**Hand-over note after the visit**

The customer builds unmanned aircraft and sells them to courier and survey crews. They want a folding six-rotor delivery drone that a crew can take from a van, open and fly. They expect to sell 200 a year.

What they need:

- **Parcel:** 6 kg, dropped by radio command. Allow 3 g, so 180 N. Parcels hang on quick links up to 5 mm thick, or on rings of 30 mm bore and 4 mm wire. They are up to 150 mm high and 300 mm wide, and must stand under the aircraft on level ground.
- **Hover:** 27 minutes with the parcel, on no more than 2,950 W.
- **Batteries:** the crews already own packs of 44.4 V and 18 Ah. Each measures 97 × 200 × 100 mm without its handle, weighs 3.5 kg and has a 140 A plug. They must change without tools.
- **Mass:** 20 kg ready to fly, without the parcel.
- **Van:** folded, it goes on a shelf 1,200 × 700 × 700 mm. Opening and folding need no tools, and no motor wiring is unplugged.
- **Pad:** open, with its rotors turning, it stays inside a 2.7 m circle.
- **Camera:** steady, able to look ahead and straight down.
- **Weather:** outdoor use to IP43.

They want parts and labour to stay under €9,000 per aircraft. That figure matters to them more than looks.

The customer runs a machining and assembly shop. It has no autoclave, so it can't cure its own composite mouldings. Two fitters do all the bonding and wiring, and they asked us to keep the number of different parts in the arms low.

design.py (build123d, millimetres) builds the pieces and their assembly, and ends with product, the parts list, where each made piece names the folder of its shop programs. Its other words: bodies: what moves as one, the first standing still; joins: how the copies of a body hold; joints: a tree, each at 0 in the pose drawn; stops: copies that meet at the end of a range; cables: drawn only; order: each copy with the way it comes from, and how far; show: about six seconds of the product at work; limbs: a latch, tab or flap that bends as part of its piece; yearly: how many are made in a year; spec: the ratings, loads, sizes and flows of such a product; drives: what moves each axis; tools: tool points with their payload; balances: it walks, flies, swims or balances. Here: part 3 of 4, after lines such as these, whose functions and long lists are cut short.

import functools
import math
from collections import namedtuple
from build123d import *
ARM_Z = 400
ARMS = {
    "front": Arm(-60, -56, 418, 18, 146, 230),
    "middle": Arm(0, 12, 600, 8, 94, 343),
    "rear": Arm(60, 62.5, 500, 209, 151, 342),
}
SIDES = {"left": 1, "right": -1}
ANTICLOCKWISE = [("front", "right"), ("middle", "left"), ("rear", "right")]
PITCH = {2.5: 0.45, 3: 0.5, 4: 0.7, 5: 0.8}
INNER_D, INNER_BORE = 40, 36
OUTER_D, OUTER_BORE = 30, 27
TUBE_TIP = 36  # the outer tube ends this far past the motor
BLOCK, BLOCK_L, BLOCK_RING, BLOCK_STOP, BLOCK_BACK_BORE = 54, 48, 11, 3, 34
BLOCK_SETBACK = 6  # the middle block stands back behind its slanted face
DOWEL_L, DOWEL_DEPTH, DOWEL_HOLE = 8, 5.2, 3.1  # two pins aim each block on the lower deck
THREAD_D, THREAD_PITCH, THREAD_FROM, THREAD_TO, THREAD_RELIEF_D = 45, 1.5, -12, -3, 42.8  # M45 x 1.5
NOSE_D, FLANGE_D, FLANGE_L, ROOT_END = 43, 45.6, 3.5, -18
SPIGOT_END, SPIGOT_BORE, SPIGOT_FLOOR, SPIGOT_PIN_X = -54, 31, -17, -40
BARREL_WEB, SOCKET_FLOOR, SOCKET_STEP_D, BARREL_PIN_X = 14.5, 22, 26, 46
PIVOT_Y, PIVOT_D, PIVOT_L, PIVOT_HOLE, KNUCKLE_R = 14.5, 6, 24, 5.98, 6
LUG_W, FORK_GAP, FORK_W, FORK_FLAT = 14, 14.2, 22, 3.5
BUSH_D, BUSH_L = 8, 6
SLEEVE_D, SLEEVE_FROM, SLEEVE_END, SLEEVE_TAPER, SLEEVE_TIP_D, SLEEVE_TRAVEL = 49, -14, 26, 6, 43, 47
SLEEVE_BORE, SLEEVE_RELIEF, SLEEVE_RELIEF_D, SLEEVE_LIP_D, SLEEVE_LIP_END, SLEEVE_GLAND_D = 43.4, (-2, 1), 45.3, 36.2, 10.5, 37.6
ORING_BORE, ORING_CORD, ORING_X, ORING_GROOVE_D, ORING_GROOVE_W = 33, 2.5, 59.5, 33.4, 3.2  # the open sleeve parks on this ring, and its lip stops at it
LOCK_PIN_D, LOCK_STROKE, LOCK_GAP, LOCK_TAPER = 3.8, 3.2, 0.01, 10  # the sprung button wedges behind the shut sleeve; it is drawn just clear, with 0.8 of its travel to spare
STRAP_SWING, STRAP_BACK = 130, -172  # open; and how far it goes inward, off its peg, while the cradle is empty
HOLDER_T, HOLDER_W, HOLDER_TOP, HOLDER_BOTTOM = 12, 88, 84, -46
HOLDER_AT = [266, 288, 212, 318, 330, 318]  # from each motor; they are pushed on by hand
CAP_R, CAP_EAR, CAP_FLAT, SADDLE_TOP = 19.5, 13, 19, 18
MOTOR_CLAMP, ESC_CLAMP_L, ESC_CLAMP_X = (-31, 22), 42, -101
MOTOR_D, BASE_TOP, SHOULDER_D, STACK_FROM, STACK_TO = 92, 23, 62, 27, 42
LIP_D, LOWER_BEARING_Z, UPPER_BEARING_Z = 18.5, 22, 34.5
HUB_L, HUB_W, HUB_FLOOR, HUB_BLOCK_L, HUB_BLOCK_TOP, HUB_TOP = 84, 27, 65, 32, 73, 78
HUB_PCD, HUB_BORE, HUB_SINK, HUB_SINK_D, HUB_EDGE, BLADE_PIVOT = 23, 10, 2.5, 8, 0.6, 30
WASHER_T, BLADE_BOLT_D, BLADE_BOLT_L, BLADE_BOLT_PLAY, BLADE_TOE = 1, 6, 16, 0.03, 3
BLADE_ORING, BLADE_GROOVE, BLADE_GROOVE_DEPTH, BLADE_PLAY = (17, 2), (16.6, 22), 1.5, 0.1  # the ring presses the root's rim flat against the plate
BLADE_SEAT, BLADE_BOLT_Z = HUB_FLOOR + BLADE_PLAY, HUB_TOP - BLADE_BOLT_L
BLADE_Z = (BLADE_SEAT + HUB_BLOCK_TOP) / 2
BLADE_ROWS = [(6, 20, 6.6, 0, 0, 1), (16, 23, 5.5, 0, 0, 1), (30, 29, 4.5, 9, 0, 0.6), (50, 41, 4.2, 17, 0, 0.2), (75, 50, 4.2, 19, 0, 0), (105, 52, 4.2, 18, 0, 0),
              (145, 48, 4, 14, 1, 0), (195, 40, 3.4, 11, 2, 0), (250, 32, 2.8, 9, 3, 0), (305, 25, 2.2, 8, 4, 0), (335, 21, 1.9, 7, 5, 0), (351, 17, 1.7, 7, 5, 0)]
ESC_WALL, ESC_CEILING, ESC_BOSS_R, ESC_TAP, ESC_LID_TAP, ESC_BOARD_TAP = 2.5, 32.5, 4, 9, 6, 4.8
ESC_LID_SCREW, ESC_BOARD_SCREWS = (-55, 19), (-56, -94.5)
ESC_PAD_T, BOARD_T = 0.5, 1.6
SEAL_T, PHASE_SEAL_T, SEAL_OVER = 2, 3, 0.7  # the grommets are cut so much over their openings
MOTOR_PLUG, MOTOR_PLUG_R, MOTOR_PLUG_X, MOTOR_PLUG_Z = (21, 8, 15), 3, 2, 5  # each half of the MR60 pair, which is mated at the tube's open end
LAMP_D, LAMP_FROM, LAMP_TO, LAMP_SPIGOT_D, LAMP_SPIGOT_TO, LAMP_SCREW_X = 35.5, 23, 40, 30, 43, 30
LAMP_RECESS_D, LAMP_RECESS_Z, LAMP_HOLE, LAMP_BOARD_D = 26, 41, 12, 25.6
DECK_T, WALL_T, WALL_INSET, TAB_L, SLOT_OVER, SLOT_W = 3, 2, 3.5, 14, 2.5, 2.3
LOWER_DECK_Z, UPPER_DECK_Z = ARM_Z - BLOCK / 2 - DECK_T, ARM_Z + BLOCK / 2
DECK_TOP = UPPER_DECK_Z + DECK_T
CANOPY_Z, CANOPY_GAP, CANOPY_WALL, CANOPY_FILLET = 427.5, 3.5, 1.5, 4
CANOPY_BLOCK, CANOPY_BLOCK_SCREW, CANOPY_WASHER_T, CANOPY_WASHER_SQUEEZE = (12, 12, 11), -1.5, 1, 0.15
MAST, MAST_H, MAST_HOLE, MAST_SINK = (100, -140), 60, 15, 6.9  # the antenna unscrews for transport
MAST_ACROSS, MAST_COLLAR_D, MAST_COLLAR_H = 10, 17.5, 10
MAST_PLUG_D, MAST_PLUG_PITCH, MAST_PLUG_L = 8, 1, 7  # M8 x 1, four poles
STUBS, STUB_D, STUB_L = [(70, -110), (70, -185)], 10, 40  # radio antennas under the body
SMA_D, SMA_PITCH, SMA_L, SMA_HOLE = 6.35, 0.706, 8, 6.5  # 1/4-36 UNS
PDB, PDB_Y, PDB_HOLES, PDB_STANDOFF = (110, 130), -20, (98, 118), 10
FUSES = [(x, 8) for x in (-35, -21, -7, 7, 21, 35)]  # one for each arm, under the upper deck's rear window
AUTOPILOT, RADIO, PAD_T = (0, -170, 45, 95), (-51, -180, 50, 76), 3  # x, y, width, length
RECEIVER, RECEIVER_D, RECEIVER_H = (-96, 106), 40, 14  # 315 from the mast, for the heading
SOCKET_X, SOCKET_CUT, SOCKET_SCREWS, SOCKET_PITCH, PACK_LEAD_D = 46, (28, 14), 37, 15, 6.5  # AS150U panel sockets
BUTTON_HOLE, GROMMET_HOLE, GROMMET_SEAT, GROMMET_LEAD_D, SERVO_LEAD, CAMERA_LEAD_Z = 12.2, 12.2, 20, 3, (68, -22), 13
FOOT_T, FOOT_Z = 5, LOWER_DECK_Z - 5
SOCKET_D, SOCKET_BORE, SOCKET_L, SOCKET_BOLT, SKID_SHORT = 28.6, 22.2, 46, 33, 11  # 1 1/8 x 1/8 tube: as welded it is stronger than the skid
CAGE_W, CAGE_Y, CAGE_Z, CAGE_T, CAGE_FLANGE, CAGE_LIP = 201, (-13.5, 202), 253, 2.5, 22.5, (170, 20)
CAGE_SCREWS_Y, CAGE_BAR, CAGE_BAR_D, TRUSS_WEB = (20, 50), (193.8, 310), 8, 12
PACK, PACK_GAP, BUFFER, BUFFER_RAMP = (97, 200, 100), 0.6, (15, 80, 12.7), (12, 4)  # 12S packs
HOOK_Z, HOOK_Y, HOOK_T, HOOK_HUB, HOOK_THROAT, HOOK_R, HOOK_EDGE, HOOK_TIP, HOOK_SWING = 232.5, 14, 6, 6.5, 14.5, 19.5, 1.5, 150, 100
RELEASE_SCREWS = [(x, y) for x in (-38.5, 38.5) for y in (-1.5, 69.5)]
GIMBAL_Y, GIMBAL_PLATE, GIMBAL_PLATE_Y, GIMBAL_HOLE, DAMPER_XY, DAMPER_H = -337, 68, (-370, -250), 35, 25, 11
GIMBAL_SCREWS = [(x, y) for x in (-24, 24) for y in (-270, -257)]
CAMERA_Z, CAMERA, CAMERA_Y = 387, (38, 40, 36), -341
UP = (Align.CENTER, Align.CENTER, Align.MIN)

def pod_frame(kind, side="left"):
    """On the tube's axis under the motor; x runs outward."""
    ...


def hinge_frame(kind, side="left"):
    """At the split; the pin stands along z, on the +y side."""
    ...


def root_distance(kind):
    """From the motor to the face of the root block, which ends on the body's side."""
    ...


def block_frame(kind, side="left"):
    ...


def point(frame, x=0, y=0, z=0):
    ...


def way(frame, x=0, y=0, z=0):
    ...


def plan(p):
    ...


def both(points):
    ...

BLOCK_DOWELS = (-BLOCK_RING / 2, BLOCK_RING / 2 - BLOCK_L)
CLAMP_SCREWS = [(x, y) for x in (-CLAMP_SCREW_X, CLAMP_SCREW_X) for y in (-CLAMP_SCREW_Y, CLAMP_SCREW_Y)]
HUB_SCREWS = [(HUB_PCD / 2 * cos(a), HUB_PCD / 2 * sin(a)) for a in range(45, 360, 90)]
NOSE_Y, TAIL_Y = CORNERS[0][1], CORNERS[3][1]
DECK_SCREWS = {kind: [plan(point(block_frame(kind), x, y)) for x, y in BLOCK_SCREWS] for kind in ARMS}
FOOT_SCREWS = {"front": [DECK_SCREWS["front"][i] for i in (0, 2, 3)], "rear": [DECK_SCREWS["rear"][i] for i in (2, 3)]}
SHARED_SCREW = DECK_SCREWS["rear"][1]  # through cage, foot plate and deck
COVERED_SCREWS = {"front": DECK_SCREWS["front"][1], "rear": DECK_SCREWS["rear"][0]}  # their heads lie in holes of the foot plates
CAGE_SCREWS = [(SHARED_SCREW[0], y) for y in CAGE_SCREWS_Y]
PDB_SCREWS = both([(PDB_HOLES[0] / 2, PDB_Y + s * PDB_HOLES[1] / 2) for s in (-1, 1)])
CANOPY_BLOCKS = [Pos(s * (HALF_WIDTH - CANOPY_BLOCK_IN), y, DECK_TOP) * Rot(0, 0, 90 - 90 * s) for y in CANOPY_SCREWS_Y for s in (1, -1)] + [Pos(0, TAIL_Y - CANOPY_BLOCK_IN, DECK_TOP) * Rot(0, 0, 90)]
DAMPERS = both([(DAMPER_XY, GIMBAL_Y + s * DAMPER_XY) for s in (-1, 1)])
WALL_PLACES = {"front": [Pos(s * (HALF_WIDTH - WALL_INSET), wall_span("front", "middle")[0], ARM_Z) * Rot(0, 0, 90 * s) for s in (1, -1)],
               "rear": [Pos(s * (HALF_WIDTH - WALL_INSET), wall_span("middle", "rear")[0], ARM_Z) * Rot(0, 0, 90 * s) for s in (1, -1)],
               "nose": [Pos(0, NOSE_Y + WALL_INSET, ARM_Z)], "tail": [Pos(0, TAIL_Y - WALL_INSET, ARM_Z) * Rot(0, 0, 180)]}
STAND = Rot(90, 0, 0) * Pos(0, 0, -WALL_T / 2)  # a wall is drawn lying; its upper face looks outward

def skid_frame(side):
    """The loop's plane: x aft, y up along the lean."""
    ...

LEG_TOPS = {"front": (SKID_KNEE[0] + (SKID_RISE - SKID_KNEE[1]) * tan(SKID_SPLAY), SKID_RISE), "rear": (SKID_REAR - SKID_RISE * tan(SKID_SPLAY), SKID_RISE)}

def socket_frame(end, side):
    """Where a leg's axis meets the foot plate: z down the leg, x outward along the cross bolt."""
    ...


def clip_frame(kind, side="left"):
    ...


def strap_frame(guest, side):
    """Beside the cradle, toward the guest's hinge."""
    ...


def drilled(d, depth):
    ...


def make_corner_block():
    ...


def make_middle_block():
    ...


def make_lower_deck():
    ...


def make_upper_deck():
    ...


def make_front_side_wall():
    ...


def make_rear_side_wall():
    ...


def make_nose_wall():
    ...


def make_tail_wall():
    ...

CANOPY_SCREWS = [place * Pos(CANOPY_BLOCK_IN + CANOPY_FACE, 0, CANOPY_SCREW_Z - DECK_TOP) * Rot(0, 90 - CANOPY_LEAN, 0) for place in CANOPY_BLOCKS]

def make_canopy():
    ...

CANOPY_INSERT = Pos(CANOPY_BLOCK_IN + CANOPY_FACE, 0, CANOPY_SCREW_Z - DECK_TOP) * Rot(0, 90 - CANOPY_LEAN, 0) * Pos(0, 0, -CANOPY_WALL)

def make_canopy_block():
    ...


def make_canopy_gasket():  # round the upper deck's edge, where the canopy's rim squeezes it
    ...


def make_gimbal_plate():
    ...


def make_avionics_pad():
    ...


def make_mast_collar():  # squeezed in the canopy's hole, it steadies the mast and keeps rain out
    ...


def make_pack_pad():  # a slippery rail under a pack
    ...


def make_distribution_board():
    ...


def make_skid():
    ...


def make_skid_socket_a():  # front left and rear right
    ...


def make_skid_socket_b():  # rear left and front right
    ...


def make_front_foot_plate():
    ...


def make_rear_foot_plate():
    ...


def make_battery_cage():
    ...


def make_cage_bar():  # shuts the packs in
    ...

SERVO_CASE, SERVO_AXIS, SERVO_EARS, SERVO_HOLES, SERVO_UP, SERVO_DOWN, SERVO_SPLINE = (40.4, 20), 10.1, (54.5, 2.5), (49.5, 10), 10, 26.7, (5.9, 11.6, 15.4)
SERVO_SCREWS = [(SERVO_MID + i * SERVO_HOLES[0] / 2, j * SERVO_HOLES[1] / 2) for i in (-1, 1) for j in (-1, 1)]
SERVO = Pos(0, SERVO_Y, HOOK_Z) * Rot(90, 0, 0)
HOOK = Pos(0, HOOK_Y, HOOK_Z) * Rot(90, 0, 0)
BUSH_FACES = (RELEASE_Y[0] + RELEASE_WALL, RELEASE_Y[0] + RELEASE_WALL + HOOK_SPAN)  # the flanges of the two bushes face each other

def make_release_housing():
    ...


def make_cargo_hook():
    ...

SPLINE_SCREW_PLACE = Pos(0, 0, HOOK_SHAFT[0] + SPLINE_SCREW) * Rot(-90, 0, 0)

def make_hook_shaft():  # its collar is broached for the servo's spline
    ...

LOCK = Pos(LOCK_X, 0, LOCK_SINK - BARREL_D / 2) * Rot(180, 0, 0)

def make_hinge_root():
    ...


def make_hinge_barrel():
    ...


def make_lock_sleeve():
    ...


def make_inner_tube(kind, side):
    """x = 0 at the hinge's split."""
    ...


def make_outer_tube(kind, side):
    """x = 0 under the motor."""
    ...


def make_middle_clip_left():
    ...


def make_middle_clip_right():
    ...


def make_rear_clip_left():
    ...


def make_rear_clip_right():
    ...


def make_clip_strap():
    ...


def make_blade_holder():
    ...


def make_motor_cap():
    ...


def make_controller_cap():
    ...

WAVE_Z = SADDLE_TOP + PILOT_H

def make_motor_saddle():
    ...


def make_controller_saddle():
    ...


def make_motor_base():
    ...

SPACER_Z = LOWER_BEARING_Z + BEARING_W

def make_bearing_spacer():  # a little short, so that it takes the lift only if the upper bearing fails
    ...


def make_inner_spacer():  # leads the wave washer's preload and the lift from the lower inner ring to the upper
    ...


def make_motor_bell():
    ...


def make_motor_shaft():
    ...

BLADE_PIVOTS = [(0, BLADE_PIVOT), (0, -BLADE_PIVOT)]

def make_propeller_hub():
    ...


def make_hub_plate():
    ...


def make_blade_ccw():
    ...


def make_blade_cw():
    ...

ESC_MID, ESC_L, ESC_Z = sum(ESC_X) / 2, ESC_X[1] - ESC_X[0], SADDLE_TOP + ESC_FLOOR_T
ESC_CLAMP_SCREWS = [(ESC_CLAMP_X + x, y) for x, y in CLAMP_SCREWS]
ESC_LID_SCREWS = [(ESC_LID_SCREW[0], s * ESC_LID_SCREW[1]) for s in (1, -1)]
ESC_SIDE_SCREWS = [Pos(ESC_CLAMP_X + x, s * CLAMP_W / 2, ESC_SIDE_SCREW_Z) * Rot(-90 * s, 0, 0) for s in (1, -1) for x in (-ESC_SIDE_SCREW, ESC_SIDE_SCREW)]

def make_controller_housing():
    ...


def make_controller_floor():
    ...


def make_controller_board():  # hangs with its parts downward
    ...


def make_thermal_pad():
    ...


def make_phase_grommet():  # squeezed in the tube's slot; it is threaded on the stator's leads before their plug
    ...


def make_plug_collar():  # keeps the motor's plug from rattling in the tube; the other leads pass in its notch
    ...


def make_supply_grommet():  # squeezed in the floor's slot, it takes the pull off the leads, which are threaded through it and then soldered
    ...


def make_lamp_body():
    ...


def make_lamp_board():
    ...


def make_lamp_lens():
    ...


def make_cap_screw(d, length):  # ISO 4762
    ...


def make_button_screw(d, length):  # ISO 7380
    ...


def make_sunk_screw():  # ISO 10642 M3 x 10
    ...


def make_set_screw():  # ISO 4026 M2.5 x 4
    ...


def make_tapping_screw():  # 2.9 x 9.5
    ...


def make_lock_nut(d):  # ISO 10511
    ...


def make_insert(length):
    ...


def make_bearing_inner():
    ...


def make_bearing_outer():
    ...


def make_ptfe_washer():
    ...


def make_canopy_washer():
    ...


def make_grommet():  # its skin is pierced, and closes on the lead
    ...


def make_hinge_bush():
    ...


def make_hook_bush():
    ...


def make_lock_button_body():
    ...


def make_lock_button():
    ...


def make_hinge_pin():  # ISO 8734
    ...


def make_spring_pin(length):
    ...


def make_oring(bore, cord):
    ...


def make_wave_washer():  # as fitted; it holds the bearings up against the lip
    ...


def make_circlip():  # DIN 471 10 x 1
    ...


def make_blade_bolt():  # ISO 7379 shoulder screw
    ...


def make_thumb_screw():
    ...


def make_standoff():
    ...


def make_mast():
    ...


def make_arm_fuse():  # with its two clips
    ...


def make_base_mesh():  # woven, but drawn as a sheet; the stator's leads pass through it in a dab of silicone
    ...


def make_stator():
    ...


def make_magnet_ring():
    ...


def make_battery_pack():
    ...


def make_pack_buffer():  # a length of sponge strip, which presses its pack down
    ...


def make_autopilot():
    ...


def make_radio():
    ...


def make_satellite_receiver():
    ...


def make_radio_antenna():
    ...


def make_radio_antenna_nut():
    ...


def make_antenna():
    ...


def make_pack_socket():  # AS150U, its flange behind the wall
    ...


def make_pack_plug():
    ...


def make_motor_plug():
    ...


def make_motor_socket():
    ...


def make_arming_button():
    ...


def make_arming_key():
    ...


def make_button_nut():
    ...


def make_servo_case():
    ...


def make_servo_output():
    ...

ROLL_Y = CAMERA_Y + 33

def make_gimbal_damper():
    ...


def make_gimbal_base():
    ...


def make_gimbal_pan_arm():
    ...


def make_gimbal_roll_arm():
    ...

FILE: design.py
def make_camera():
    width, length, height = CAMERA
    with BuildPart() as camera:
        with Locations((0, -3, 0)):
            Box(width, length, height)
        fillet(camera.edges().filter_by(Axis.X).group_by(Axis.Y)[-1], 12)
        chamfer(camera.edges().group_by(Axis.Y)[0], 3)
        with Locations(Pos(0, -3 - length / 2, 0) * Rot(90, 0, 0)):
            Cylinder(14, 3, align=UP)
            with Locations((0, 0, 3)):
                drilled(23, 2)
        with Locations((0, -12, height / 2)):
            drilled(14, 0.8)
    return camera.part


def make_camera_window():
    with BuildPart() as glass:
        Cylinder(11.4, 1.5, align=UP)
    return glass.part


# ================================================================ where the copies stand
PODS = [(kind, side) for kind in ARMS for side in SIDES]
POD, HINGE, ROOT = ([f(*pod) for pod in PODS] for f in (pod_frame, hinge_frame, block_frame))
CCW = [k for k, pod in enumerate(PODS) if pod in ANTICLOCKWISE]
CW = [k for k in range(len(PODS)) if k not in CCW]
LEGS = [(end, side) for end in LEG_TOPS for side in SIDES]
FLIP, ALONG_X = Rot(180, 0, 0), Rot(0, 90, 0)
FOOT_PLACES = [Pos(0, 0, FOOT_Z), Pos(0, 0, LOWER_DECK_Z) * Rot(0, 180, 0)]
BLADES = [Pos(x, y, BLADE_Z) * Rot(0, 0, 180 + math.copysign(BLADE_TOE, y)) for x, y in BLADE_PIVOTS]
HOLDERS = [pod * Pos(-reach, 0, 0) * Rot(0, 0, 180 * (side == "left")) * Location(Plane.YZ) * Pos(0, 0, -HOLDER_T / 2) for pod, reach, (_, side) in zip(POD, HOLDER_AT, PODS)]
STRAPS = [strap_frame(*pod) for pod in PODS]
ESC_BOARD_Z, PHASE_SEAL_Z = ESC_CEILING - ESC_PAD_T, OUTER_BORE / 2 - 1
MOTOR_PLUG_PLACE = Pos(MOTOR_PLUG_X, 0, MOTOR_PLUG_Z) * Location(Plane.YZ)
PDB_Z = LOWER_DECK_Z + DECK_T + PDB_STANDOFF
PACK_Z, PACK_Y, PACK_X = CAGE_Z + CAGE_T + PAD_T, CAGE_Y[0] + CAGE_T + PACK[1] / 2, (PACK[0] + PACK_GAP) / 2
TAIL = Pos(0, TAIL_Y - WALL_INSET + WALL_T / 2, ARM_Z) * Rot(0, 0, 180) * Rot(90, 0, 0)  # outer face of the tail wall
PACK_SOCKETS = [TAIL * Pos(x, 0, -WALL_T) for x in (-SOCKET_X, SOCKET_X)]
GIMBAL, CAMERA_PLACE = Pos(0, GIMBAL_Y, 0), Pos(0, CAMERA_Y, CAMERA_Z)
AVIONICS = [AUTOPILOT, RADIO]
PLAIN_SCREWS = both(DECK_SCREWS["middle"] + list(COVERED_SCREWS.values()))


def on_pods(*places, pods=POD):
    return [pod * place for pod in pods for place in places]


def at(points, z, turn=Location()):
    return [Pos(x, y, z) * turn for x, y in points]


if __name__ == "__main__":
    tubes = {pod: (make_inner_tube(*pod), make_outer_tube(*pod)) for pod in PODS}
    copies = lambda piece, places: [place * piece for place in places]
    assembly = Compound(children=[
        Pos(0, 0, LOWER_DECK_Z) * make_lower_deck(),  # Lower deck-1
        Pos(0, 0, UPPER_DECK_Z) * make_upper_deck(),  # Upper deck-1
        *copies(make_corner_block(), ROOT[:2] + ROOT[4:]),  # Corner root block
        *copies(make_middle_block(), ROOT[2:4]),  # Middle root block
        *copies(make_front_side_wall(), [p * STAND for p in WALL_PLACES["front"]]),  # Front side wall
        *copies(make_rear_side_wall(), [p * STAND for p in WALL_PLACES["rear"]]),  # Rear side wall
        WALL_PLACES["nose"][0] * STAND * make_nose_wall(),  # Nose wall-1
        WALL_PLACES["tail"][0] * STAND * make_tail_wall(),  # Tail wall-1
        *copies(make_grommet(), [WALL_PLACES["nose"][0] * STAND * Pos(0, CAMERA_LEAD_Z), Pos(*SERVO_LEAD, LOWER_DECK_Z + DECK_T - WALL_T)]),  # Grommet
        *copies(make_button_screw(4, 10), at(both([p for spots in DECK_SCREWS.values() for p in spots]), DECK_TOP)),  # Upper deck screw, thread lock
        *copies(make_button_screw(4, 10), at(PLAIN_SCREWS, LOWER_DECK_Z, FLIP)),  # Lower deck screw, thread lock
        Pos(0, 0, CANOPY_Z) * make_canopy(),  # Canopy-1
        Pos(0, 0, UPPER_DECK_Z) * make_canopy_gasket(),  # Canopy gasket-1
        *copies(make_canopy_block(), CANOPY_BLOCKS),  # Canopy block
        *copies(make_insert(4), [p * CANOPY_INSERT for p in CANOPY_BLOCKS]),  # Canopy insert
        *copies(make_tapping_screw(), [p * Pos(CANOPY_BLOCK_SCREW, 0, -DECK_T) * FLIP for p in CANOPY_BLOCKS]),  # Canopy block screw
        *copies(make_canopy_washer(), CANOPY_SCREWS),  # Canopy washer
        *copies(make_button_screw(3, 6), [p * Pos(0, 0, CANOPY_WASHER_T - CANOPY_WASHER_SQUEEZE) for p in CANOPY_SCREWS]),  # Canopy screw
        *copies(make_skid(), [skid_frame(side) for side in SIDES]),  # Skid
        *copies(make_skid_socket_a(), [socket_frame("front", "left"), socket_frame("rear", "right")]),  # Skid socket A
        *copies(make_skid_socket_b(), [socket_frame("rear", "left"), socket_frame("front", "right")]),  # Skid socket B
        *copies(make_front_foot_plate(), FOOT_PLACES),  # Front foot plate
        *copies(make_rear_foot_plate(), FOOT_PLACES),  # Rear foot plate
        *copies(make_button_screw(4, 35), [socket_frame(*leg) * Pos(SOCKET_D / 2, 0, SOCKET_BOLT) * ALONG_X for leg in LEGS]),  # Skid bolt
        *copies(make_lock_nut(4), [socket_frame(*leg) * Pos(-SOCKET_D / 2, 0, SOCKET_BOLT) * ALONG_X * FLIP for leg in LEGS]),  # Skid nut
        *copies(make_button_screw(4, 16), at(both(FOOT_SCREWS["front"] + FOOT_SCREWS["rear"]), FOOT_Z, FLIP)),  # Foot screw, thread lock
        Pos(0, 0, CAGE_Z) * make_battery_cage(),  # Battery cage-1
        *copies(make_button_screw(4, 18), at(both([SHARED_SCREW, *CAGE_SCREWS]), FOOT_Z - CAGE_T, FLIP)),  # Cage screw, thread lock
        *copies(make_lock_nut(4), at(both(CAGE_SCREWS), LOWER_DECK_Z + DECK_T)),  # Cage nut
        *copies(make_pack_pad(), at(both([(64, PACK_Y + 6), (15, PACK_Y + 6)]), CAGE_Z + CAGE_T)),  # Pack pad
        *copies(make_pack_buffer(), at(both([(24, 80)]), LOWER_DECK_Z)),  # Pack buffer
        *copies(make_battery_pack(), at(both([(PACK_X, PACK_Y)]), PACK_Z)),  # Battery pack
        Pos(0, *CAGE_BAR) * ALONG_X * make_cage_bar(),  # Cage bar-1
        *copies(make_thumb_screw(), [Pos(s * CAGE_W / 2, *CAGE_BAR) * Rot(0, 90 * s, 0) for s in (1, -1)]),  # Thumb screw
        Location() * make_release_housing(),  # Release housing-1
        *copies(make_insert(5), at(RELEASE_SCREWS, CAGE_Z)),  # Release insert
        *copies(make_button_screw(3, 8), at(RELEASE_SCREWS, CAGE_Z + CAGE_T)),  # Release screw, thread lock
        *copies(make_hook_bush(), [Pos(0, y, HOOK_Z) * Rot(turn, 0, 0) for y, turn in zip(BUSH_FACES, (-90, 90))]),  # Hook bush
        HOOK * make_cargo_hook(),  # Cargo hook-1
        HOOK * SPLINE_SCREW_PLACE * Pos(0, 0, SERVO_SPLINE[0] / 2 + 4) * make_set_screw(),  # Spline set screw, thread lock-1
        HOOK * make_hook_shaft(),  # Hook shaft-1
        Pos(0, HOOK_Y, HOOK_Z) * make_spring_pin(12),  # Hook pin-1
        SERVO * make_servo_case(),  # Release servo case-1
        SERVO * make_servo_output(),  # Release servo output-1
        *copies(make_tapping_screw(), [SERVO * Pos(x, y, 0) * FLIP for x, y in SERVO_SCREWS]),  # Servo screw
        *copies(make_standoff(), at(PDB_SCREWS, LOWER_DECK_Z + DECK_T)),  # Board standoff
        *copies(make_button_screw(3, 6), at(PDB_SCREWS, LOWER_DECK_Z, FLIP)),  # Standoff screw, thread lock
        Pos(0, PDB_Y, PDB_Z) * make_distribution_board(),  # Distribution board-1
        *copies(make_arm_fuse(), at(FUSES, PDB_Z + BOARD_T)),  # Arm fuse
        *copies(make_button_screw(3, 6), at(PDB_SCREWS, PDB_Z + BOARD_T)),  # Distribution board screw, thread lock
        *copies(make_pack_socket(), PACK_SOCKETS),  # Pack socket
        *copies(make_pack_plug(), PACK_SOCKETS),  # Pack plug
        *copies(make_button_screw(3, 6), [p * Pos(s * SOCKET_SCREWS / 2, 0, WALL_T) for p in PACK_SOCKETS for s in (-1, 1)]),  # Socket screw, thread lock
        TAIL * make_arming_button(),  # Arming button body-1
        TAIL * make_arming_key(),  # Arming button-1
        TAIL * make_button_nut(),  # Arming button nut-1
        *copies(make_avionics_pad(), at([unit[:2] for unit in AVIONICS], DECK_TOP)),  # Avionics pad
        Pos(*AUTOPILOT[:2], DECK_TOP + PAD_T) * make_autopilot(),  # Autopilot-1
        Pos(*RADIO[:2], DECK_TOP + PAD_T) * make_radio(),  # Radio link-1
        *copies(make_radio_antenna(), at(STUBS, LOWER_DECK_Z)),  # Radio antenna
        *copies(make_radio_antenna_nut(), at(STUBS, LOWER_DECK_Z + DECK_T)),  # Radio antenna nut, thread lock
        Pos(*RECEIVER, DECK_TOP) * make_satellite_receiver(),  # Satellite receiver-1
        Pos(*MAST, DECK_TOP) * make_mast(),  # Antenna mast-1
        Pos(*MAST, UPPER_DECK_Z + 0.09) * FLIP * make_sunk_screw(),  # Mast screw, thread lock-1
        Pos(*MAST, DECK_TOP + MAST_H - MAST_COLLAR_H) * make_mast_collar(),  # Mast collar-1

        Pos(*MAST, DECK_TOP + MAST_H) * make_antenna(),  # Satellite antenna-1
        Pos(0, 0, UPPER_DECK_Z - DECK_T) * make_gimbal_plate(),  # Gimbal plate-1
        *copies(make_button_screw(3, 12), at(GIMBAL_SCREWS, DECK_TOP)),  # Gimbal plate screw
        *copies(make_lock_nut(3), at(GIMBAL_SCREWS, UPPER_DECK_Z - DECK_T, FLIP)),  # Gimbal plate nut
        *copies(make_gimbal_damper(), at(DAMPERS, UPPER_DECK_Z)),  # Gimbal damper
        GIMBAL * make_gimbal_base(),  # Gimbal base-1
        GIMBAL * make_gimbal_pan_arm(),  # Gimbal pan arm-1
        CAMERA_PLACE * make_gimbal_roll_arm(),  # Gimbal roll arm-1
        CAMERA_PLACE * make_camera(),  # Camera-1
        CAMERA_PLACE * Pos(0, -4 - CAMERA[1] / 2, 0) * Rot(90, 0, 0) * make_camera_window(),  # Camera window-1
        clip_frame(*PODS[0]) * tubes[PODS[0]][0],  # Front left inner tube-1
        clip_frame(*PODS[1]) * tubes[PODS[1]][0],  # Front right inner tube-1
        clip_frame(*PODS[2]) * tubes[PODS[2]][0],  # Middle left inner tube-1
        clip_frame(*PODS[3]) * tubes[PODS[3]][0],  # Middle right inner tube-1
        clip_frame(*PODS[4]) * tubes[PODS[4]][0],  # Rear left inner tube-1
        clip_frame(*PODS[5]) * tubes[PODS[5]][0],  # Rear right inner tube-1
        POD[0] * tubes[PODS[0]][1],  # Front left outer tube-1
        POD[1] * tubes[PODS[1]][1],  # Front right outer tube-1
        POD[2] * tubes[PODS[2]][1],  # Middle left outer tube-1
        POD[3] * tubes[PODS[3]][1],  # Middle right outer tube-1
        POD[4] * tubes[PODS[4]][1],  # Rear left outer tube-1
        POD[5] * tubes[PODS[5]][1],  # Rear right outer tube-1
        *copies(make_spring_pin(50), on_pods(Pos(-BLOCK_L / 2, 0, 0), pods=ROOT)),  # Block pin
        *copies(make_spring_pin(DOWEL_L), at([plan(point(root, x)) for root in ROOT for x in BLOCK_DOWELS], ARM_Z - BLOCK / 2 + DOWEL_DEPTH - DOWEL_L / 2)),  # Block dowel
        *copies(make_hinge_root(), HINGE),  # Hinge root
        *copies(make_spring_pin(40), on_pods(Pos(SPIGOT_PIN_X, 0, 0), pods=HINGE)),  # Root pin
        *copies(make_hinge_barrel(), HINGE),  # Hinge barrel
        *copies(make_spring_pin(35), on_pods(Pos(BARREL_PIN_X, 0, 0), pods=HINGE)),  # Barrel pin
        *copies(make_hinge_bush(), on_pods(Pos(0, PIVOT_Y, LUG_W / 2 - BUSH_L), Pos(0, PIVOT_Y, -LUG_W / 2), pods=HINGE)),  # Hinge bush
        *copies(make_hinge_pin(), on_pods(Pos(0, PIVOT_Y, -PIVOT_L / 2), pods=HINGE)),  # Hinge pin
        *copies(make_oring(ORING_BORE, ORING_CORD), on_pods(Pos(ORING_X, 0, 0) * ALONG_X, pods=HINGE)),  # Sleeve O-ring
        *copies(make_lock_sleeve(), HINGE),  # Lock sleeve
        *copies(make_lock_button_body(), on_pods(LOCK, pods=HINGE)),  # Lock button body
        *copies(make_lock_button(), on_pods(LOCK, pods=HINGE)),  # Lock button
        clip_frame("middle", "left") * make_middle_clip_left(),  # Middle left arm clip-1
        clip_frame("middle", "right") * make_middle_clip_right(),  # Middle right arm clip-1
        clip_frame("rear", "left") * make_rear_clip_left(),  # Rear left arm clip-1
        clip_frame("rear", "right") * make_rear_clip_right(),  # Rear right arm clip-1
        *copies(make_clip_strap(), STRAPS),  # Clip strap
        *copies(make_blade_holder(), HOLDERS),  # Blade holder
        *copies(make_motor_saddle(), POD),  # Motor saddle
        *copies(make_motor_cap(), POD),  # Motor clamp cap
        *copies(make_cap_screw(4, 40), on_pods(*at(CLAMP_SCREWS, -CAP_EAR, FLIP))),  # Motor clamp screw, thread lock
        *copies(make_button_screw(3, 6), on_pods(*at([(0, 0), (ESC_CLAMP_X, 0)], -CAP_FLAT, FLIP))),  # Pod locating screw, thread lock
        *copies(make_motor_base(), POD),  # Motor base
        *copies(make_base_mesh(), on_pods(Pos(0, 0, BASE_TOP))),  # Base mesh
        *copies(make_stator(), POD),  # Motor stator
        *copies(make_motor_plug(), on_pods(MOTOR_PLUG_PLACE)),  # Motor plug
        *copies(make_motor_socket(), on_pods(MOTOR_PLUG_PLACE)),  # Motor socket
        *copies(make_plug_collar(), on_pods(Pos(MOTOR_PLUG_X + 2, 0, 0) * Location(Plane.YZ))),  # Plug collar
        *copies(make_bearing_outer(), on_pods(Pos(0, 0, UPPER_BEARING_Z), Pos(0, 0, LOWER_BEARING_Z))),  # Motor bearing outer ring
        *copies(make_bearing_inner(), on_pods(Pos(0, 0, UPPER_BEARING_Z), Pos(0, 0, LOWER_BEARING_Z))),  # Motor bearing inner ring
        *copies(make_bearing_spacer(), on_pods(Pos(0, 0, SPACER_Z))),  # Bearing spacer
        *copies(make_inner_spacer(), on_pods(Pos(0, 0, SPACER_Z))),  # Inner spacer
        *copies(make_wave_washer(), on_pods(Pos(0, 0, WAVE_Z))),  # Wave washer
        *copies(make_motor_bell(), POD),  # Motor bell
        *copies(make_magnet_ring(), POD),  # Motor magnet ring
        *copies(make_motor_shaft(), POD),  # Motor shaft
        *copies(make_circlip(), on_pods(Pos(0, 0, LOWER_BEARING_Z - 1))),  # Shaft circlip
        *copies(make_propeller_hub(), POD),  # Propeller hub
        *copies(make_hub_plate(), POD),  # Hub plate
        *copies(make_button_screw(4, 30), on_pods(*at(HUB_SCREWS, HUB_TOP - HUB_SINK))),  # Hub screw, thread lock
        *copies(make_blade_bolt(), on_pods(*at(BLADE_PIVOTS, BLADE_BOLT_Z))),  # Blade bolt, thread lock
        *copies(make_oring(*BLADE_ORING), on_pods(*at(BLADE_PIVOTS, (HUB_FLOOR - BLADE_GROOVE_DEPTH + BLADE_SEAT) / 2))),  # Blade O-ring
        *copies(make_ptfe_washer(), on_pods(*at(BLADE_PIVOTS, BLADE_SEAT), *at(BLADE_PIVOTS, HUB_BLOCK_TOP - WASHER_T))),  # Blade washer
        *copies(make_blade_ccw(), on_pods(*BLADES, pods=[POD[k] for k in CCW])),  # Propeller blade CCW
        *copies(make_blade_cw(), on_pods(*BLADES, pods=[POD[k] for k in CW])),  # Propeller blade CW
        *copies(make_controller_saddle(), on_pods(Pos(ESC_CLAMP_X, 0, 0))),  # Controller saddle
        *copies(make_controller_cap(), on_pods(Pos(ESC_CLAMP_X, 0, 0))),  # Controller clamp cap
        *copies(make_cap_screw(4, 40), on_pods(*at(ESC_CLAMP_SCREWS, -CAP_EAR, FLIP))),  # Controller clamp screw, thread lock
        *copies(make_controller_housing(), POD),  # Controller housing
        *copies(make_controller_floor(), on_pods(Pos(0, 0, SADDLE_TOP))),  # Controller floor
        *copies(make_button_screw(3, 6), on_pods(*at(ESC_LID_SCREWS, SADDLE_TOP, FLIP))),  # Controller floor screw, thread lock
        *copies(make_button_screw(2.5, 4), on_pods(*ESC_SIDE_SCREWS)),  # Controller side screw, thread lock
        *copies(make_phase_grommet(), on_pods(Pos(0, 0, PHASE_SEAL_Z))),  # Phase grommet
        *copies(make_supply_grommet(), on_pods(Pos(0, 0, ESC_Z - SEAL_T))),  # Supply grommet
        *copies(make_thermal_pad(), on_pods(Pos(0, 0, ESC_BOARD_Z))),  # Thermal pad
        *copies(make_controller_board(), on_pods(Pos(0, 0, ESC_BOARD_Z) * FLIP)),  # Speed controller board
        *copies(make_button_screw(2.5, 6), on_pods(*at([(x, 0) for x in ESC_BOARD_SCREWS], ESC_BOARD_Z - BOARD_T, FLIP))),  # Controller board screw, thread lock
        *copies(make_lamp_body(), POD),  # Lamp body
        *copies(make_button_screw(2.5, 4), on_pods(*[Pos(LAMP_SCREW_X, s * LAMP_D / 2, 0) * Rot(-90 * s, 0, 0) for s in (1, -1)])),  # Lamp screw, thread lock
        *copies(make_lamp_board(), on_pods(Pos(LAMP_RECESS_Z, 0, 0) * Location(Plane.YZ))),  # Lamp board
        *copies(make_lamp_lens(), on_pods(Pos(LAMP_TO, 0, 0) * Location(Plane.YZ))),  # Lamp lens
    ])


# ================================================================ product
CARBON, GOLD, BLACK = "#1b1c1e plastic", "#d2a55a anodised aluminium", "#19191b anodised aluminium"
ALU, LAMINATE = "aluminium 6061-T6", "phenolic laminate"
TITLES = [f"{kind} {side}" for kind, side in PODS]
INNER, OUTER = ([f"{title.capitalize()} {part} tube-1" for title in TITLES] for part in ("inner", "outer"))
BLOCKS = ["Corner root block-1", "Corner root block-2", "Middle root block-1", "Middle root block-2", "Corner root block-3", "Corner root block-4"]
CLIPS = [None, None] + [f"{title.capitalize()} arm clip-1" for title in TITLES[2:]]
CRADLES = [CLIPS[k] for k in (2, 3, 4, 5, 2, 3)]  # which clip holds each folded arm
SLEEVE_TURN = SLEEVE_TRAVEL / THREAD_PITCH * 360
SPREAD = 90 + BLADE_TOE
HOLDER_CLEAR = BLADE_ROWS[-1][0] + HOLDER_T  # a holder this far from the motor has left the blades


def made(material, finish, **more):
    return {"material": material, "finish": finish, **more}


def bought(name, material, finish, grams, **more):
    return {"bought": name, "material": material, "finish": finish, "grams": grams, **more}


def thread(male, d, start, end, pitch=None):
    return {"male": male, "d": d, "pitch": pitch or PITCH[d], "from": list(start), "to": list(end)}


def tube_piece(outside, bore, length):
    grams = round(math.pi / 4 * (outside**2 - bore**2) * length * 1.55e-3)
    return bought(f"roll-wrapped carbon fibre tube {outside} x {bore}, {length:.0f} long", "carbon fibre", CARBON, grams)


def spring_pin(length):
    return bought(f"slotted spring pin ISO 8752 3 x {length}, stainless", "stainless spring steel 301", "stainless steel", round(length * 0.033, 1), flexible=True)


GIMBAL_UNIT = "three-axis gimbal camera 12 V 5 W, brushless motors with magnetic encoders"
SERVO_UNIT = "hobby servo standard 65 g, digital, 270 deg, 3.2 N m"
BUTTON_UNIT = "panel push button 12 mm, momentary, flush, 2 A"
LOCK_UNIT = "press-fit spring plunger 5 x 12 with pin tapered 10 deg a side, stroke 4, stainless, 3 to 9 N"
STUB_UNIT = "stub antenna 2.4 GHz for a panel, with nut, coaxial lead and plug"
MOTOR_UNIT = "frameless brushless outrunner motor 8115, 100 KV, 48 V, 1400 W, sensorless"
PIECES = {
    "Lower deck": made(LAMINATE, CARBON), "Upper deck": made(LAMINATE, CARBON), "Gimbal plate": made(LAMINATE, CARBON),
    "Front side wall": made(LAMINATE, CARBON), "Rear side wall": made(LAMINATE, CARBON), "Nose wall": made(LAMINATE, CARBON), "Tail wall": made(LAMINATE, CARBON),
    "Corner root block": made(ALU, GOLD), "Middle root block": made(ALU, GOLD),
    "Canopy": made("ASA", "#f4480c plastic"), "Canopy block": made("PA12", "black plastic"),
    "Skid": made(ALU, "black paint"), "Skid socket A": made(ALU, BLACK), "Skid socket B": made(ALU, BLACK), "Front foot plate": made(ALU, BLACK), "Rear foot plate": made(ALU, BLACK),
    "Battery cage": made("aluminium 5052-H32", BLACK), "Cage bar": made(ALU, BLACK), "Pack pad": made("PET", "black plastic"), "Avionics pad": made("foam", "black rubber"),
    "Release housing": made("PA12", "black plastic"), "Cargo hook": made("aluminium 7075-T6", "aluminium"), "Hook shaft": made("stainless steel 303", "stainless steel"),
    "Distribution board": made("FR4", "green plastic"), "Speed controller board": made("FR4", "green plastic"), "Lamp board": made("FR4", "green plastic"),
    "Hinge root": made(ALU, GOLD, threads=[thread(True, THREAD_D, (THREAD_TO, 0, 0), (THREAD_FROM, 0, 0), THREAD_PITCH)]),
    "Hinge barrel": made(ALU, GOLD),
    "Lock sleeve": made(ALU, GOLD, threads=[thread(False, THREAD_D, (SLEEVE_FROM, 0, 0), (SLEEVE_RELIEF[0], 0, 0), THREAD_PITCH)]),
    **{clip[:-2]: made("PA12", "black plastic") for clip in CLIPS[2:]},
    "Clip strap": made("rubber EPDM", "black rubber"), "Blade holder": made("foam", "#151516 rubber"),
    **{name: made(ALU, BLACK) for name in ("Motor saddle", "Motor clamp cap", "Motor base", "Motor bell", "Propeller hub", "Hub plate", "Controller saddle", "Controller clamp cap", "Controller housing", "Lamp body")},
    "Controller floor": made("aluminium 5052-H32", BLACK), "Thermal pad": made("silicone", "grey rubber"),
    "Bearing spacer": made("stainless steel 303", "stainless steel"), "Inner spacer": made("stainless steel 303", "stainless steel"), "Motor shaft": made("stainless steel 420", "stainless steel"),
    "Propeller blade CCW": made("PA6-GF30", "#26282c plastic"), "Propeller blade CW": made("PA6-GF30", "#26282c plastic"), "Lamp lens": made("PC", "clear"),
    "Phase grommet": made("rubber EPDM", "black rubber"), "Supply grommet": made("rubber EPDM", "black rubber"), "Mast collar": made("foam", "black rubber"), "Plug collar": made("foam", "black rubber"),
}
for name, piece in PIECES.items():
    piece["folder"] = name.lower().replace(" ", "_")
PIECES |= {name: {"bought": size} | ({"finish": "blackened stainless steel"} if size.startswith(("ISO7", "ISO4", "ISO10", "TAP")) else {}) for size, names in {
    "ISO7380 M4x10": ["Upper deck screw, thread lock", "Lower deck screw, thread lock"],
    "ISO7380 M4x16": ["Foot screw, thread lock"], "ISO7380 M4x18": ["Cage screw, thread lock"], "ISO7380 M4x30": ["Hub screw, thread lock"], "ISO7380 M4x35": ["Skid bolt"],
    "ISO4762 M4x40": ["Motor clamp screw, thread lock", "Controller clamp screw, thread lock"],
    "ISO7380 M3x6": ["Canopy screw", "Standoff screw, thread lock", "Distribution board screw, thread lock", "Socket screw, thread lock", "Pod locating screw, thread lock", "Controller floor screw, thread lock"],
    "ISO10642 M3x10": ["Mast screw, thread lock"], "ISO7380 M2.5x4": ["Lamp screw, thread lock", "Controller side screw, thread lock"], "ISO7380 M3x8": ["Release screw, thread lock"], "ISO7380 M3x12": ["Gimbal plate screw"], "ISO7380 M2.5x6": ["Controller board screw, thread lock"],
    "TAPPING 2.9x9.5": ["Canopy block screw", "Servo screw"], "ISO10511 M4": ["Skid nut", "Cage nut"], "ISO10511 M3": ["Gimbal plate nut"],
    "INSERT M3x4": ["Canopy insert"], "INSERT M3x5": ["Release insert"], "ISO4026 M2.5x4": ["Spline set screw, thread lock"],
    "BEARING 6900": ["Motor bearing outer ring", "Motor bearing inner ring"], f"ORING {ORING_BORE}x{ORING_CORD}": ["Sleeve O-ring"], f"ORING {BLADE_ORING[0]}x{BLADE_ORING[1]}": ["Blade O-ring"]}.items() for name in names}
for k, (kind, side) in enumerate(PODS):
    PIECES[INNER[k][:-2]] = tube_piece(INNER_D, INNER_BORE, root_distance(kind) + BLOCK_SETBACK * (kind == "middle") + BLOCK_L - BLOCK_STOP - ARMS[kind].hinge + ROOT_END)
    PIECES[OUTER[k][:-2]] = tube_piece(OUTER_D, OUTER_BORE, ARMS[kind].hinge - SOCKET_FLOOR + TUBE_TIP)
PIECES |= {
    "Block pin": spring_pin(50), "Root pin": spring_pin(40), "Barrel pin": spring_pin(35), "Hook pin": spring_pin(12), "Block dowel": spring_pin(DOWEL_L),
    "Hinge pin": bought("hardened dowel pin 6 m6 x 24, stainless, ISO 8734", "hardened stainless steel 420", "ground steel", 5.33),
    "Hinge bush": bought("wrapped composite bush 6 x 8 x 6", "mild steel strip with sintered bronze and PTFE lining", "tin-plated steel", 0.99),
    "Lock button body": bought(LOCK_UNIT, "stainless steel 303", "stainless steel", 0.9), "Lock button": bought(LOCK_UNIT, "stainless steel 303", "stainless steel", 0.5),
    "Hook bush": bought("flanged plain bush 8 x 10 x 5.5, flange 15, plastic", "filled pa6 with solid lubricant", "dark grey plastic", 0.37),
    "Canopy washer": bought("EPDM sealing washer 3 x 6 x 1, which grips its screw", "rubber EPDM", "black rubber", 0.03),
    "Wave washer": bought("wave spring washer for bearing 608, 21.6 x 17.8 x 0.3, 30 N", "spring steel", "bright steel", 0.277, flexible=True),
    "Shaft circlip": bought("shaft circlip DIN 471 10 x 1, groove 9.6 x 1.1", "spring steel", "blackened spring steel", 0.427, flexible=True),
    "Blade washer": bought("ptfe shim washer 6.2 x 25 x 1, carbon-filled", "ptfe", "black plastic", 1),
    "Blade bolt, thread lock": bought("shoulder screw 6 x 16, M5, ISO 7379, stainless", "stainless steel 304", "stainless steel", 7.3, threads=[thread(True, 5, (0, 0, -2.4), (0, 0, -9.5))]),
    "Thumb screw": bought("knurled thumb screw M4 x 10, low, head 16 x 3.5, with nylon locking patch", "stainless steel 303", "blackened steel", 6.1, threads=[thread(True, 4, (0, 0, 0), (0, 0, -10))]),
    "Board standoff": bought("threaded hexagon pillar M3 x 10, aluminium", "aluminium", "aluminium", 0.55, threads=[thread(False, 3, (0, 0, 0), (0, 0, PDB_STANDOFF))]),
    "Antenna mast": bought("antenna post with M8 socket and lead, hexagon 10 x 60, M3 foot", "aluminium", BLACK, 14,
                           threads=[thread(False, 3, (0, 0, 0), (0, 0, 10)), thread(True, MAST_PLUG_D, (0, 0, MAST_H), (0, 0, MAST_H + MAST_PLUG_L), MAST_PLUG_PITCH)]),
    "Motor plug": bought("MR60 three-pole plug, 60 A", "pa6 with gold-plated brass", "yellow plastic", 5), "Motor socket": bought("MR60 three-pole socket, 60 A", "pa6 with gold-plated brass", "yellow plastic", 5),
    "Arm fuse": bought("blade fuse 40 A, 80 V DC, with solder clips", "pa6 with tin-plated brass", "yellow plastic", 4),
    "Base mesh": bought("woven stainless mesh, 0.5 openings, 0.16 wire, cut to a ring 91 x 62.2", "stainless steel 304", "stainless steel", 1.7),
    "Motor stator": bought(MOTOR_UNIT, "copper on silicon steel", "copper", 265), "Motor magnet ring": bought(MOTOR_UNIT, "steel with neodymium magnets", "black paint", 150),
    "Battery pack": bought("lithium-ion battery pack 12S in a sealed hard case with handle, 44.4 V 18 Ah, 800 Wh, with protection board, fuse and thermistor", "lithium cells in an ABS case", "#1d1f22 plastic", 3500),
    "Pack buffer": bought("self-adhesive EPDM sponge strip 15 x 12.7 with a PE slip face, 80 long", "foam", "black rubber", 2),
    "Canopy gasket": bought("self-adhesive EPDM sponge strip 3 x 2.5, 1300 long", "foam", "black rubber", 1.3),
    "Pack socket": bought("AS150U panel socket, 140 A", "pa6 with gold-plated brass", "black plastic", 22, threads=[thread(False, 3, (s * SOCKET_SCREWS / 2, 0, 0), (s * SOCKET_SCREWS / 2, 0, -5)) for s in (-1, 1)]),
    "Pack plug": bought("AS150U anti-spark plug, 140 A", "pa6 with gold-plated brass", "black plastic", 19),
    "Arming button body": bought(BUTTON_UNIT, "stainless steel 304", "stainless steel", 5, threads=[thread(True, 12, (0, 0, 0), (0, 0, -12), 0.75)]),
    "Arming button": bought(BUTTON_UNIT, "stainless steel 304", "stainless steel", 0.8),
    "Arming button nut": bought(BUTTON_UNIT, "nickel brass", "nickel", 1.1, threads=[thread(False, 12, (0, 0, -WALL_T), (0, 0, -WALL_T - 3), 0.75)]),
    "Autopilot": bought("autopilot 5 V 3 W, two supply inputs, three inertial units, barometer, CAN and PWM outputs", "aluminium and plastic", "dark grey plastic", 75),
    "Radio link": bought("radio data and video link 2.4 GHz, 12 V 6 W, with two antenna sockets", "aluminium and plastic", "grey plastic", 74),
    "Radio antenna": bought(STUB_UNIT, "plastic on brass", "black plastic", 7, threads=[thread(True, SMA_D, (0, 0, 0), (0, 0, SMA_L), SMA_PITCH)]),
    "Radio antenna nut, thread lock": bought(STUB_UNIT, "nickel brass", "nickel", 0.4, threads=[thread(False, SMA_D, (0, 0, 0), (0, 0, 2), SMA_PITCH)]),
    "Satellite receiver": bought("RTK satellite receiver with patch antenna, self-adhesive, CAN, 5 V 1 W", "plastic", "black plastic", 40),
    "Satellite antenna": bought("helix satellite antenna with RTK receiver and compass, CAN, M8 plug", "plastic", "#3a2a26 plastic", 26,
                                threads=[thread(False, MAST_PLUG_D, (0, 0, 0), (0, 0, MAST_PLUG_L + 1), MAST_PLUG_PITCH)]),
    "Release servo case": bought(SERVO_UNIT, "pa6, glass-filled", "black plastic", 63.8), "Release servo output": bought(SERVO_UNIT, "brass", "brass", 1.2),
    "Grommet": bought("rubber grommet, blind, for a 12 mm hole, 12 x 8, 2 mm panel", "rubber", "black rubber", 1, flexible=True),
    "Gimbal damper": bought("gimbal damper ball 13 x 11, for 6 mm holes", "silicone", "black rubber", 1.5),
    "Gimbal base": bought(GIMBAL_UNIT, "aluminium", "aluminium", 34), "Gimbal pan arm": bought(GIMBAL_UNIT, "aluminium", "aluminium", 26), "Gimbal roll arm": bought(GIMBAL_UNIT, "aluminium", "aluminium", 18),
    "Camera": bought(GIMBAL_UNIT, "aluminium", "aluminium", 45), "Camera window": bought(GIMBAL_UNIT, "glass", "#3b3a2a plastic", 1.5),
}


def of(name, k, each=1):
    """The copies of a piece that belong to pod k."""
    return [f"{name}-{k * each + i + 1}" for i in range(each)]


def one(name, k):
    return f"{name}-{k + 1}"


def every(name, count):
    return of(name, 0, count)


def blades_of(k):
    return of("Propeller blade CCW", CCW.index(k), 2) if k in CCW else of("Propeller blade CW", CW.index(k), 2)


def parked(k):
    return {f"{TITLES[k]} holder.slide": HOLDER_CLEAR - HOLDER_AT[k], f"{TITLES[k]} holder.turn": 180}


def folded(kind, side):
    return {f"{kind} {side} button": LOCK_STROKE, f"{kind} {side} lock": SLEEVE_TURN, f"{kind} {side} strap": STRAP_SWING, f"{kind} {side} fold": ARMS[kind].fold}


def joint(name, kind, on, moves, frame, axis=(0, 0, 1), **more):
    return {"name": name, "type": kind, "on": on, "moves": moves, "at": list(frame.position), "axis": list(way(frame, *axis)), **more}


def put(names, toward=None, travel=0, frame=Location(), **more):
    step = {"put": [names] if isinstance(names, str) else names, **more}
    return step | ({"from": list(way(frame, *toward)), "travel": travel} if toward else {})


def group(name, *steps):
    return {"group": name, "steps": list(steps)}


def cable(d, colour, *runs):
    """Each run: a body, a frame on it, and (point, direction) pairs in that frame."""
    return {"d": d, "finish": f"{colour} rubber", "through": [[body, list(point(frame, *p)), list(way(frame, *w).normalized())] for body, frame, *marks in runs for p, w in marks]}


X, Y, Z, BACK, AHEAD, BELOW = (1, 0, 0), (0, 1, 0), (0, 0, 1), (-1, 0, 0), (0, -1, 0), (0, 0, -1)
bodies = {"frame": [], "hook": ["Cargo hook-1", "Hook shaft-1", "Hook pin-1", "Spline set screw, thread lock-1", "Release servo output-1"], "pan arm": ["Gimbal pan arm-1"], "roll arm": ["Gimbal roll arm-1"],
          "camera": ["Camera-1", "Camera window-1"], "arming key": ["Arming button-1"]}
joints = [
    joint("cargo hook", "hinge", "frame", "hook", HOOK, range=[0, HOOK_SWING]),
    joint("camera pan", "hinge", "frame", "pan arm", GIMBAL * Pos(0, 0, UPPER_DECK_Z - 4), range=[-135, 135]),
    joint("camera roll", "hinge", "pan arm", "roll arm", Pos(0, ROLL_Y, CAMERA_Z), Y, range=[-30, 30]),
    joint("camera tilt", "hinge", "roll arm", "camera", CAMERA_PLACE * Pos(CAMERA[0] / 2, 0, 0), X, range=[-25, 90]),
    joint("arming", "slide", "frame", "arming key", TAIL, BELOW, range=[0, 1.5]),
]
drives = [
    {"joint": "cargo hook", "by": ["Release servo case-1", "Release servo output-1"], "rated": 0.72, "peak": 2.15, "speed": 310},  # at 5 V; its name gives the torque at 7.4 V
    {"joint": "camera pan", "by": ["Gimbal base-1", "Gimbal pan arm-1"], "rated": 0.03, "peak": 0.06, "speed": 90},
    {"joint": "camera roll", "by": ["Gimbal pan arm-1", "Gimbal roll arm-1"], "rated": 0.02, "peak": 0.04, "speed": 90},
    {"joint": "camera tilt", "by": ["Gimbal roll arm-1", "Camera-1"], "rated": 0.02, "peak": 0.04, "speed": 90},
]
joins = [
    *[[f"Canopy insert-{n}", f"Canopy block-{n}", "press"] for n in range(1, 6)],
    *[[name, "Release housing-1", "press"] for name in every("Release insert", 4)],  # all inserts are knurled and melted in
    *[[name, "Release housing-1", "glue"] for name in every("Hook bush", 2)],
    ["Hook pin-1", "Cargo hook-1", "press"], ["Hook pin-1", "Hook shaft-1", "press"],  # spring pins and wrapped bushes are sold oversize and drawn as fitted
    ["Skid socket A-1", "Front foot plate-1", "weld"], ["Skid socket B-2", "Front foot plate-2", "weld"],  # TIG fillets
    ["Skid socket B-1", "Rear foot plate-1", "weld"], ["Skid socket A-2", "Rear foot plate-2", "weld"],
    *[[name, "Battery cage-1", "glue"] for name in every("Pack pad", 4)], *[[name, "Lower deck-1", "glue"] for name in every("Pack buffer", 2)],
    *[[one("Pack plug", n), one("Pack socket", n), "press"] for n in (0, 1)],  # spring contacts hold the plug, and a hand pulls it
    *[[one("Avionics pad", n), other, "glue"] for n, unit in enumerate(["Autopilot-1", "Radio link-1"]) for other in (unit, "Upper deck-1")],  # adhesive on both faces
    ["Satellite receiver-1", "Upper deck-1", "glue"], ["Canopy gasket-1", "Upper deck-1", "glue"],
    *[[name, other, "snap"] for name in every("Gimbal damper", 4) for other in ("Gimbal plate-1", "Gimbal base-1")],
    ["Grommet-1", "Nose wall-1", "snap"], ["Grommet-2", "Lower deck-1", "snap"],
    ["Mast collar-1", "Antenna mast-1", "press"],  # squeezed between mast and canopy, and pulled out by hand
    *[[name, "Distribution board-1", "glue"] for name in every("Arm fuse", 6)],  # the clips are soldered
]
stops, limbs, arm_steps, last_steps = [], [], [], []
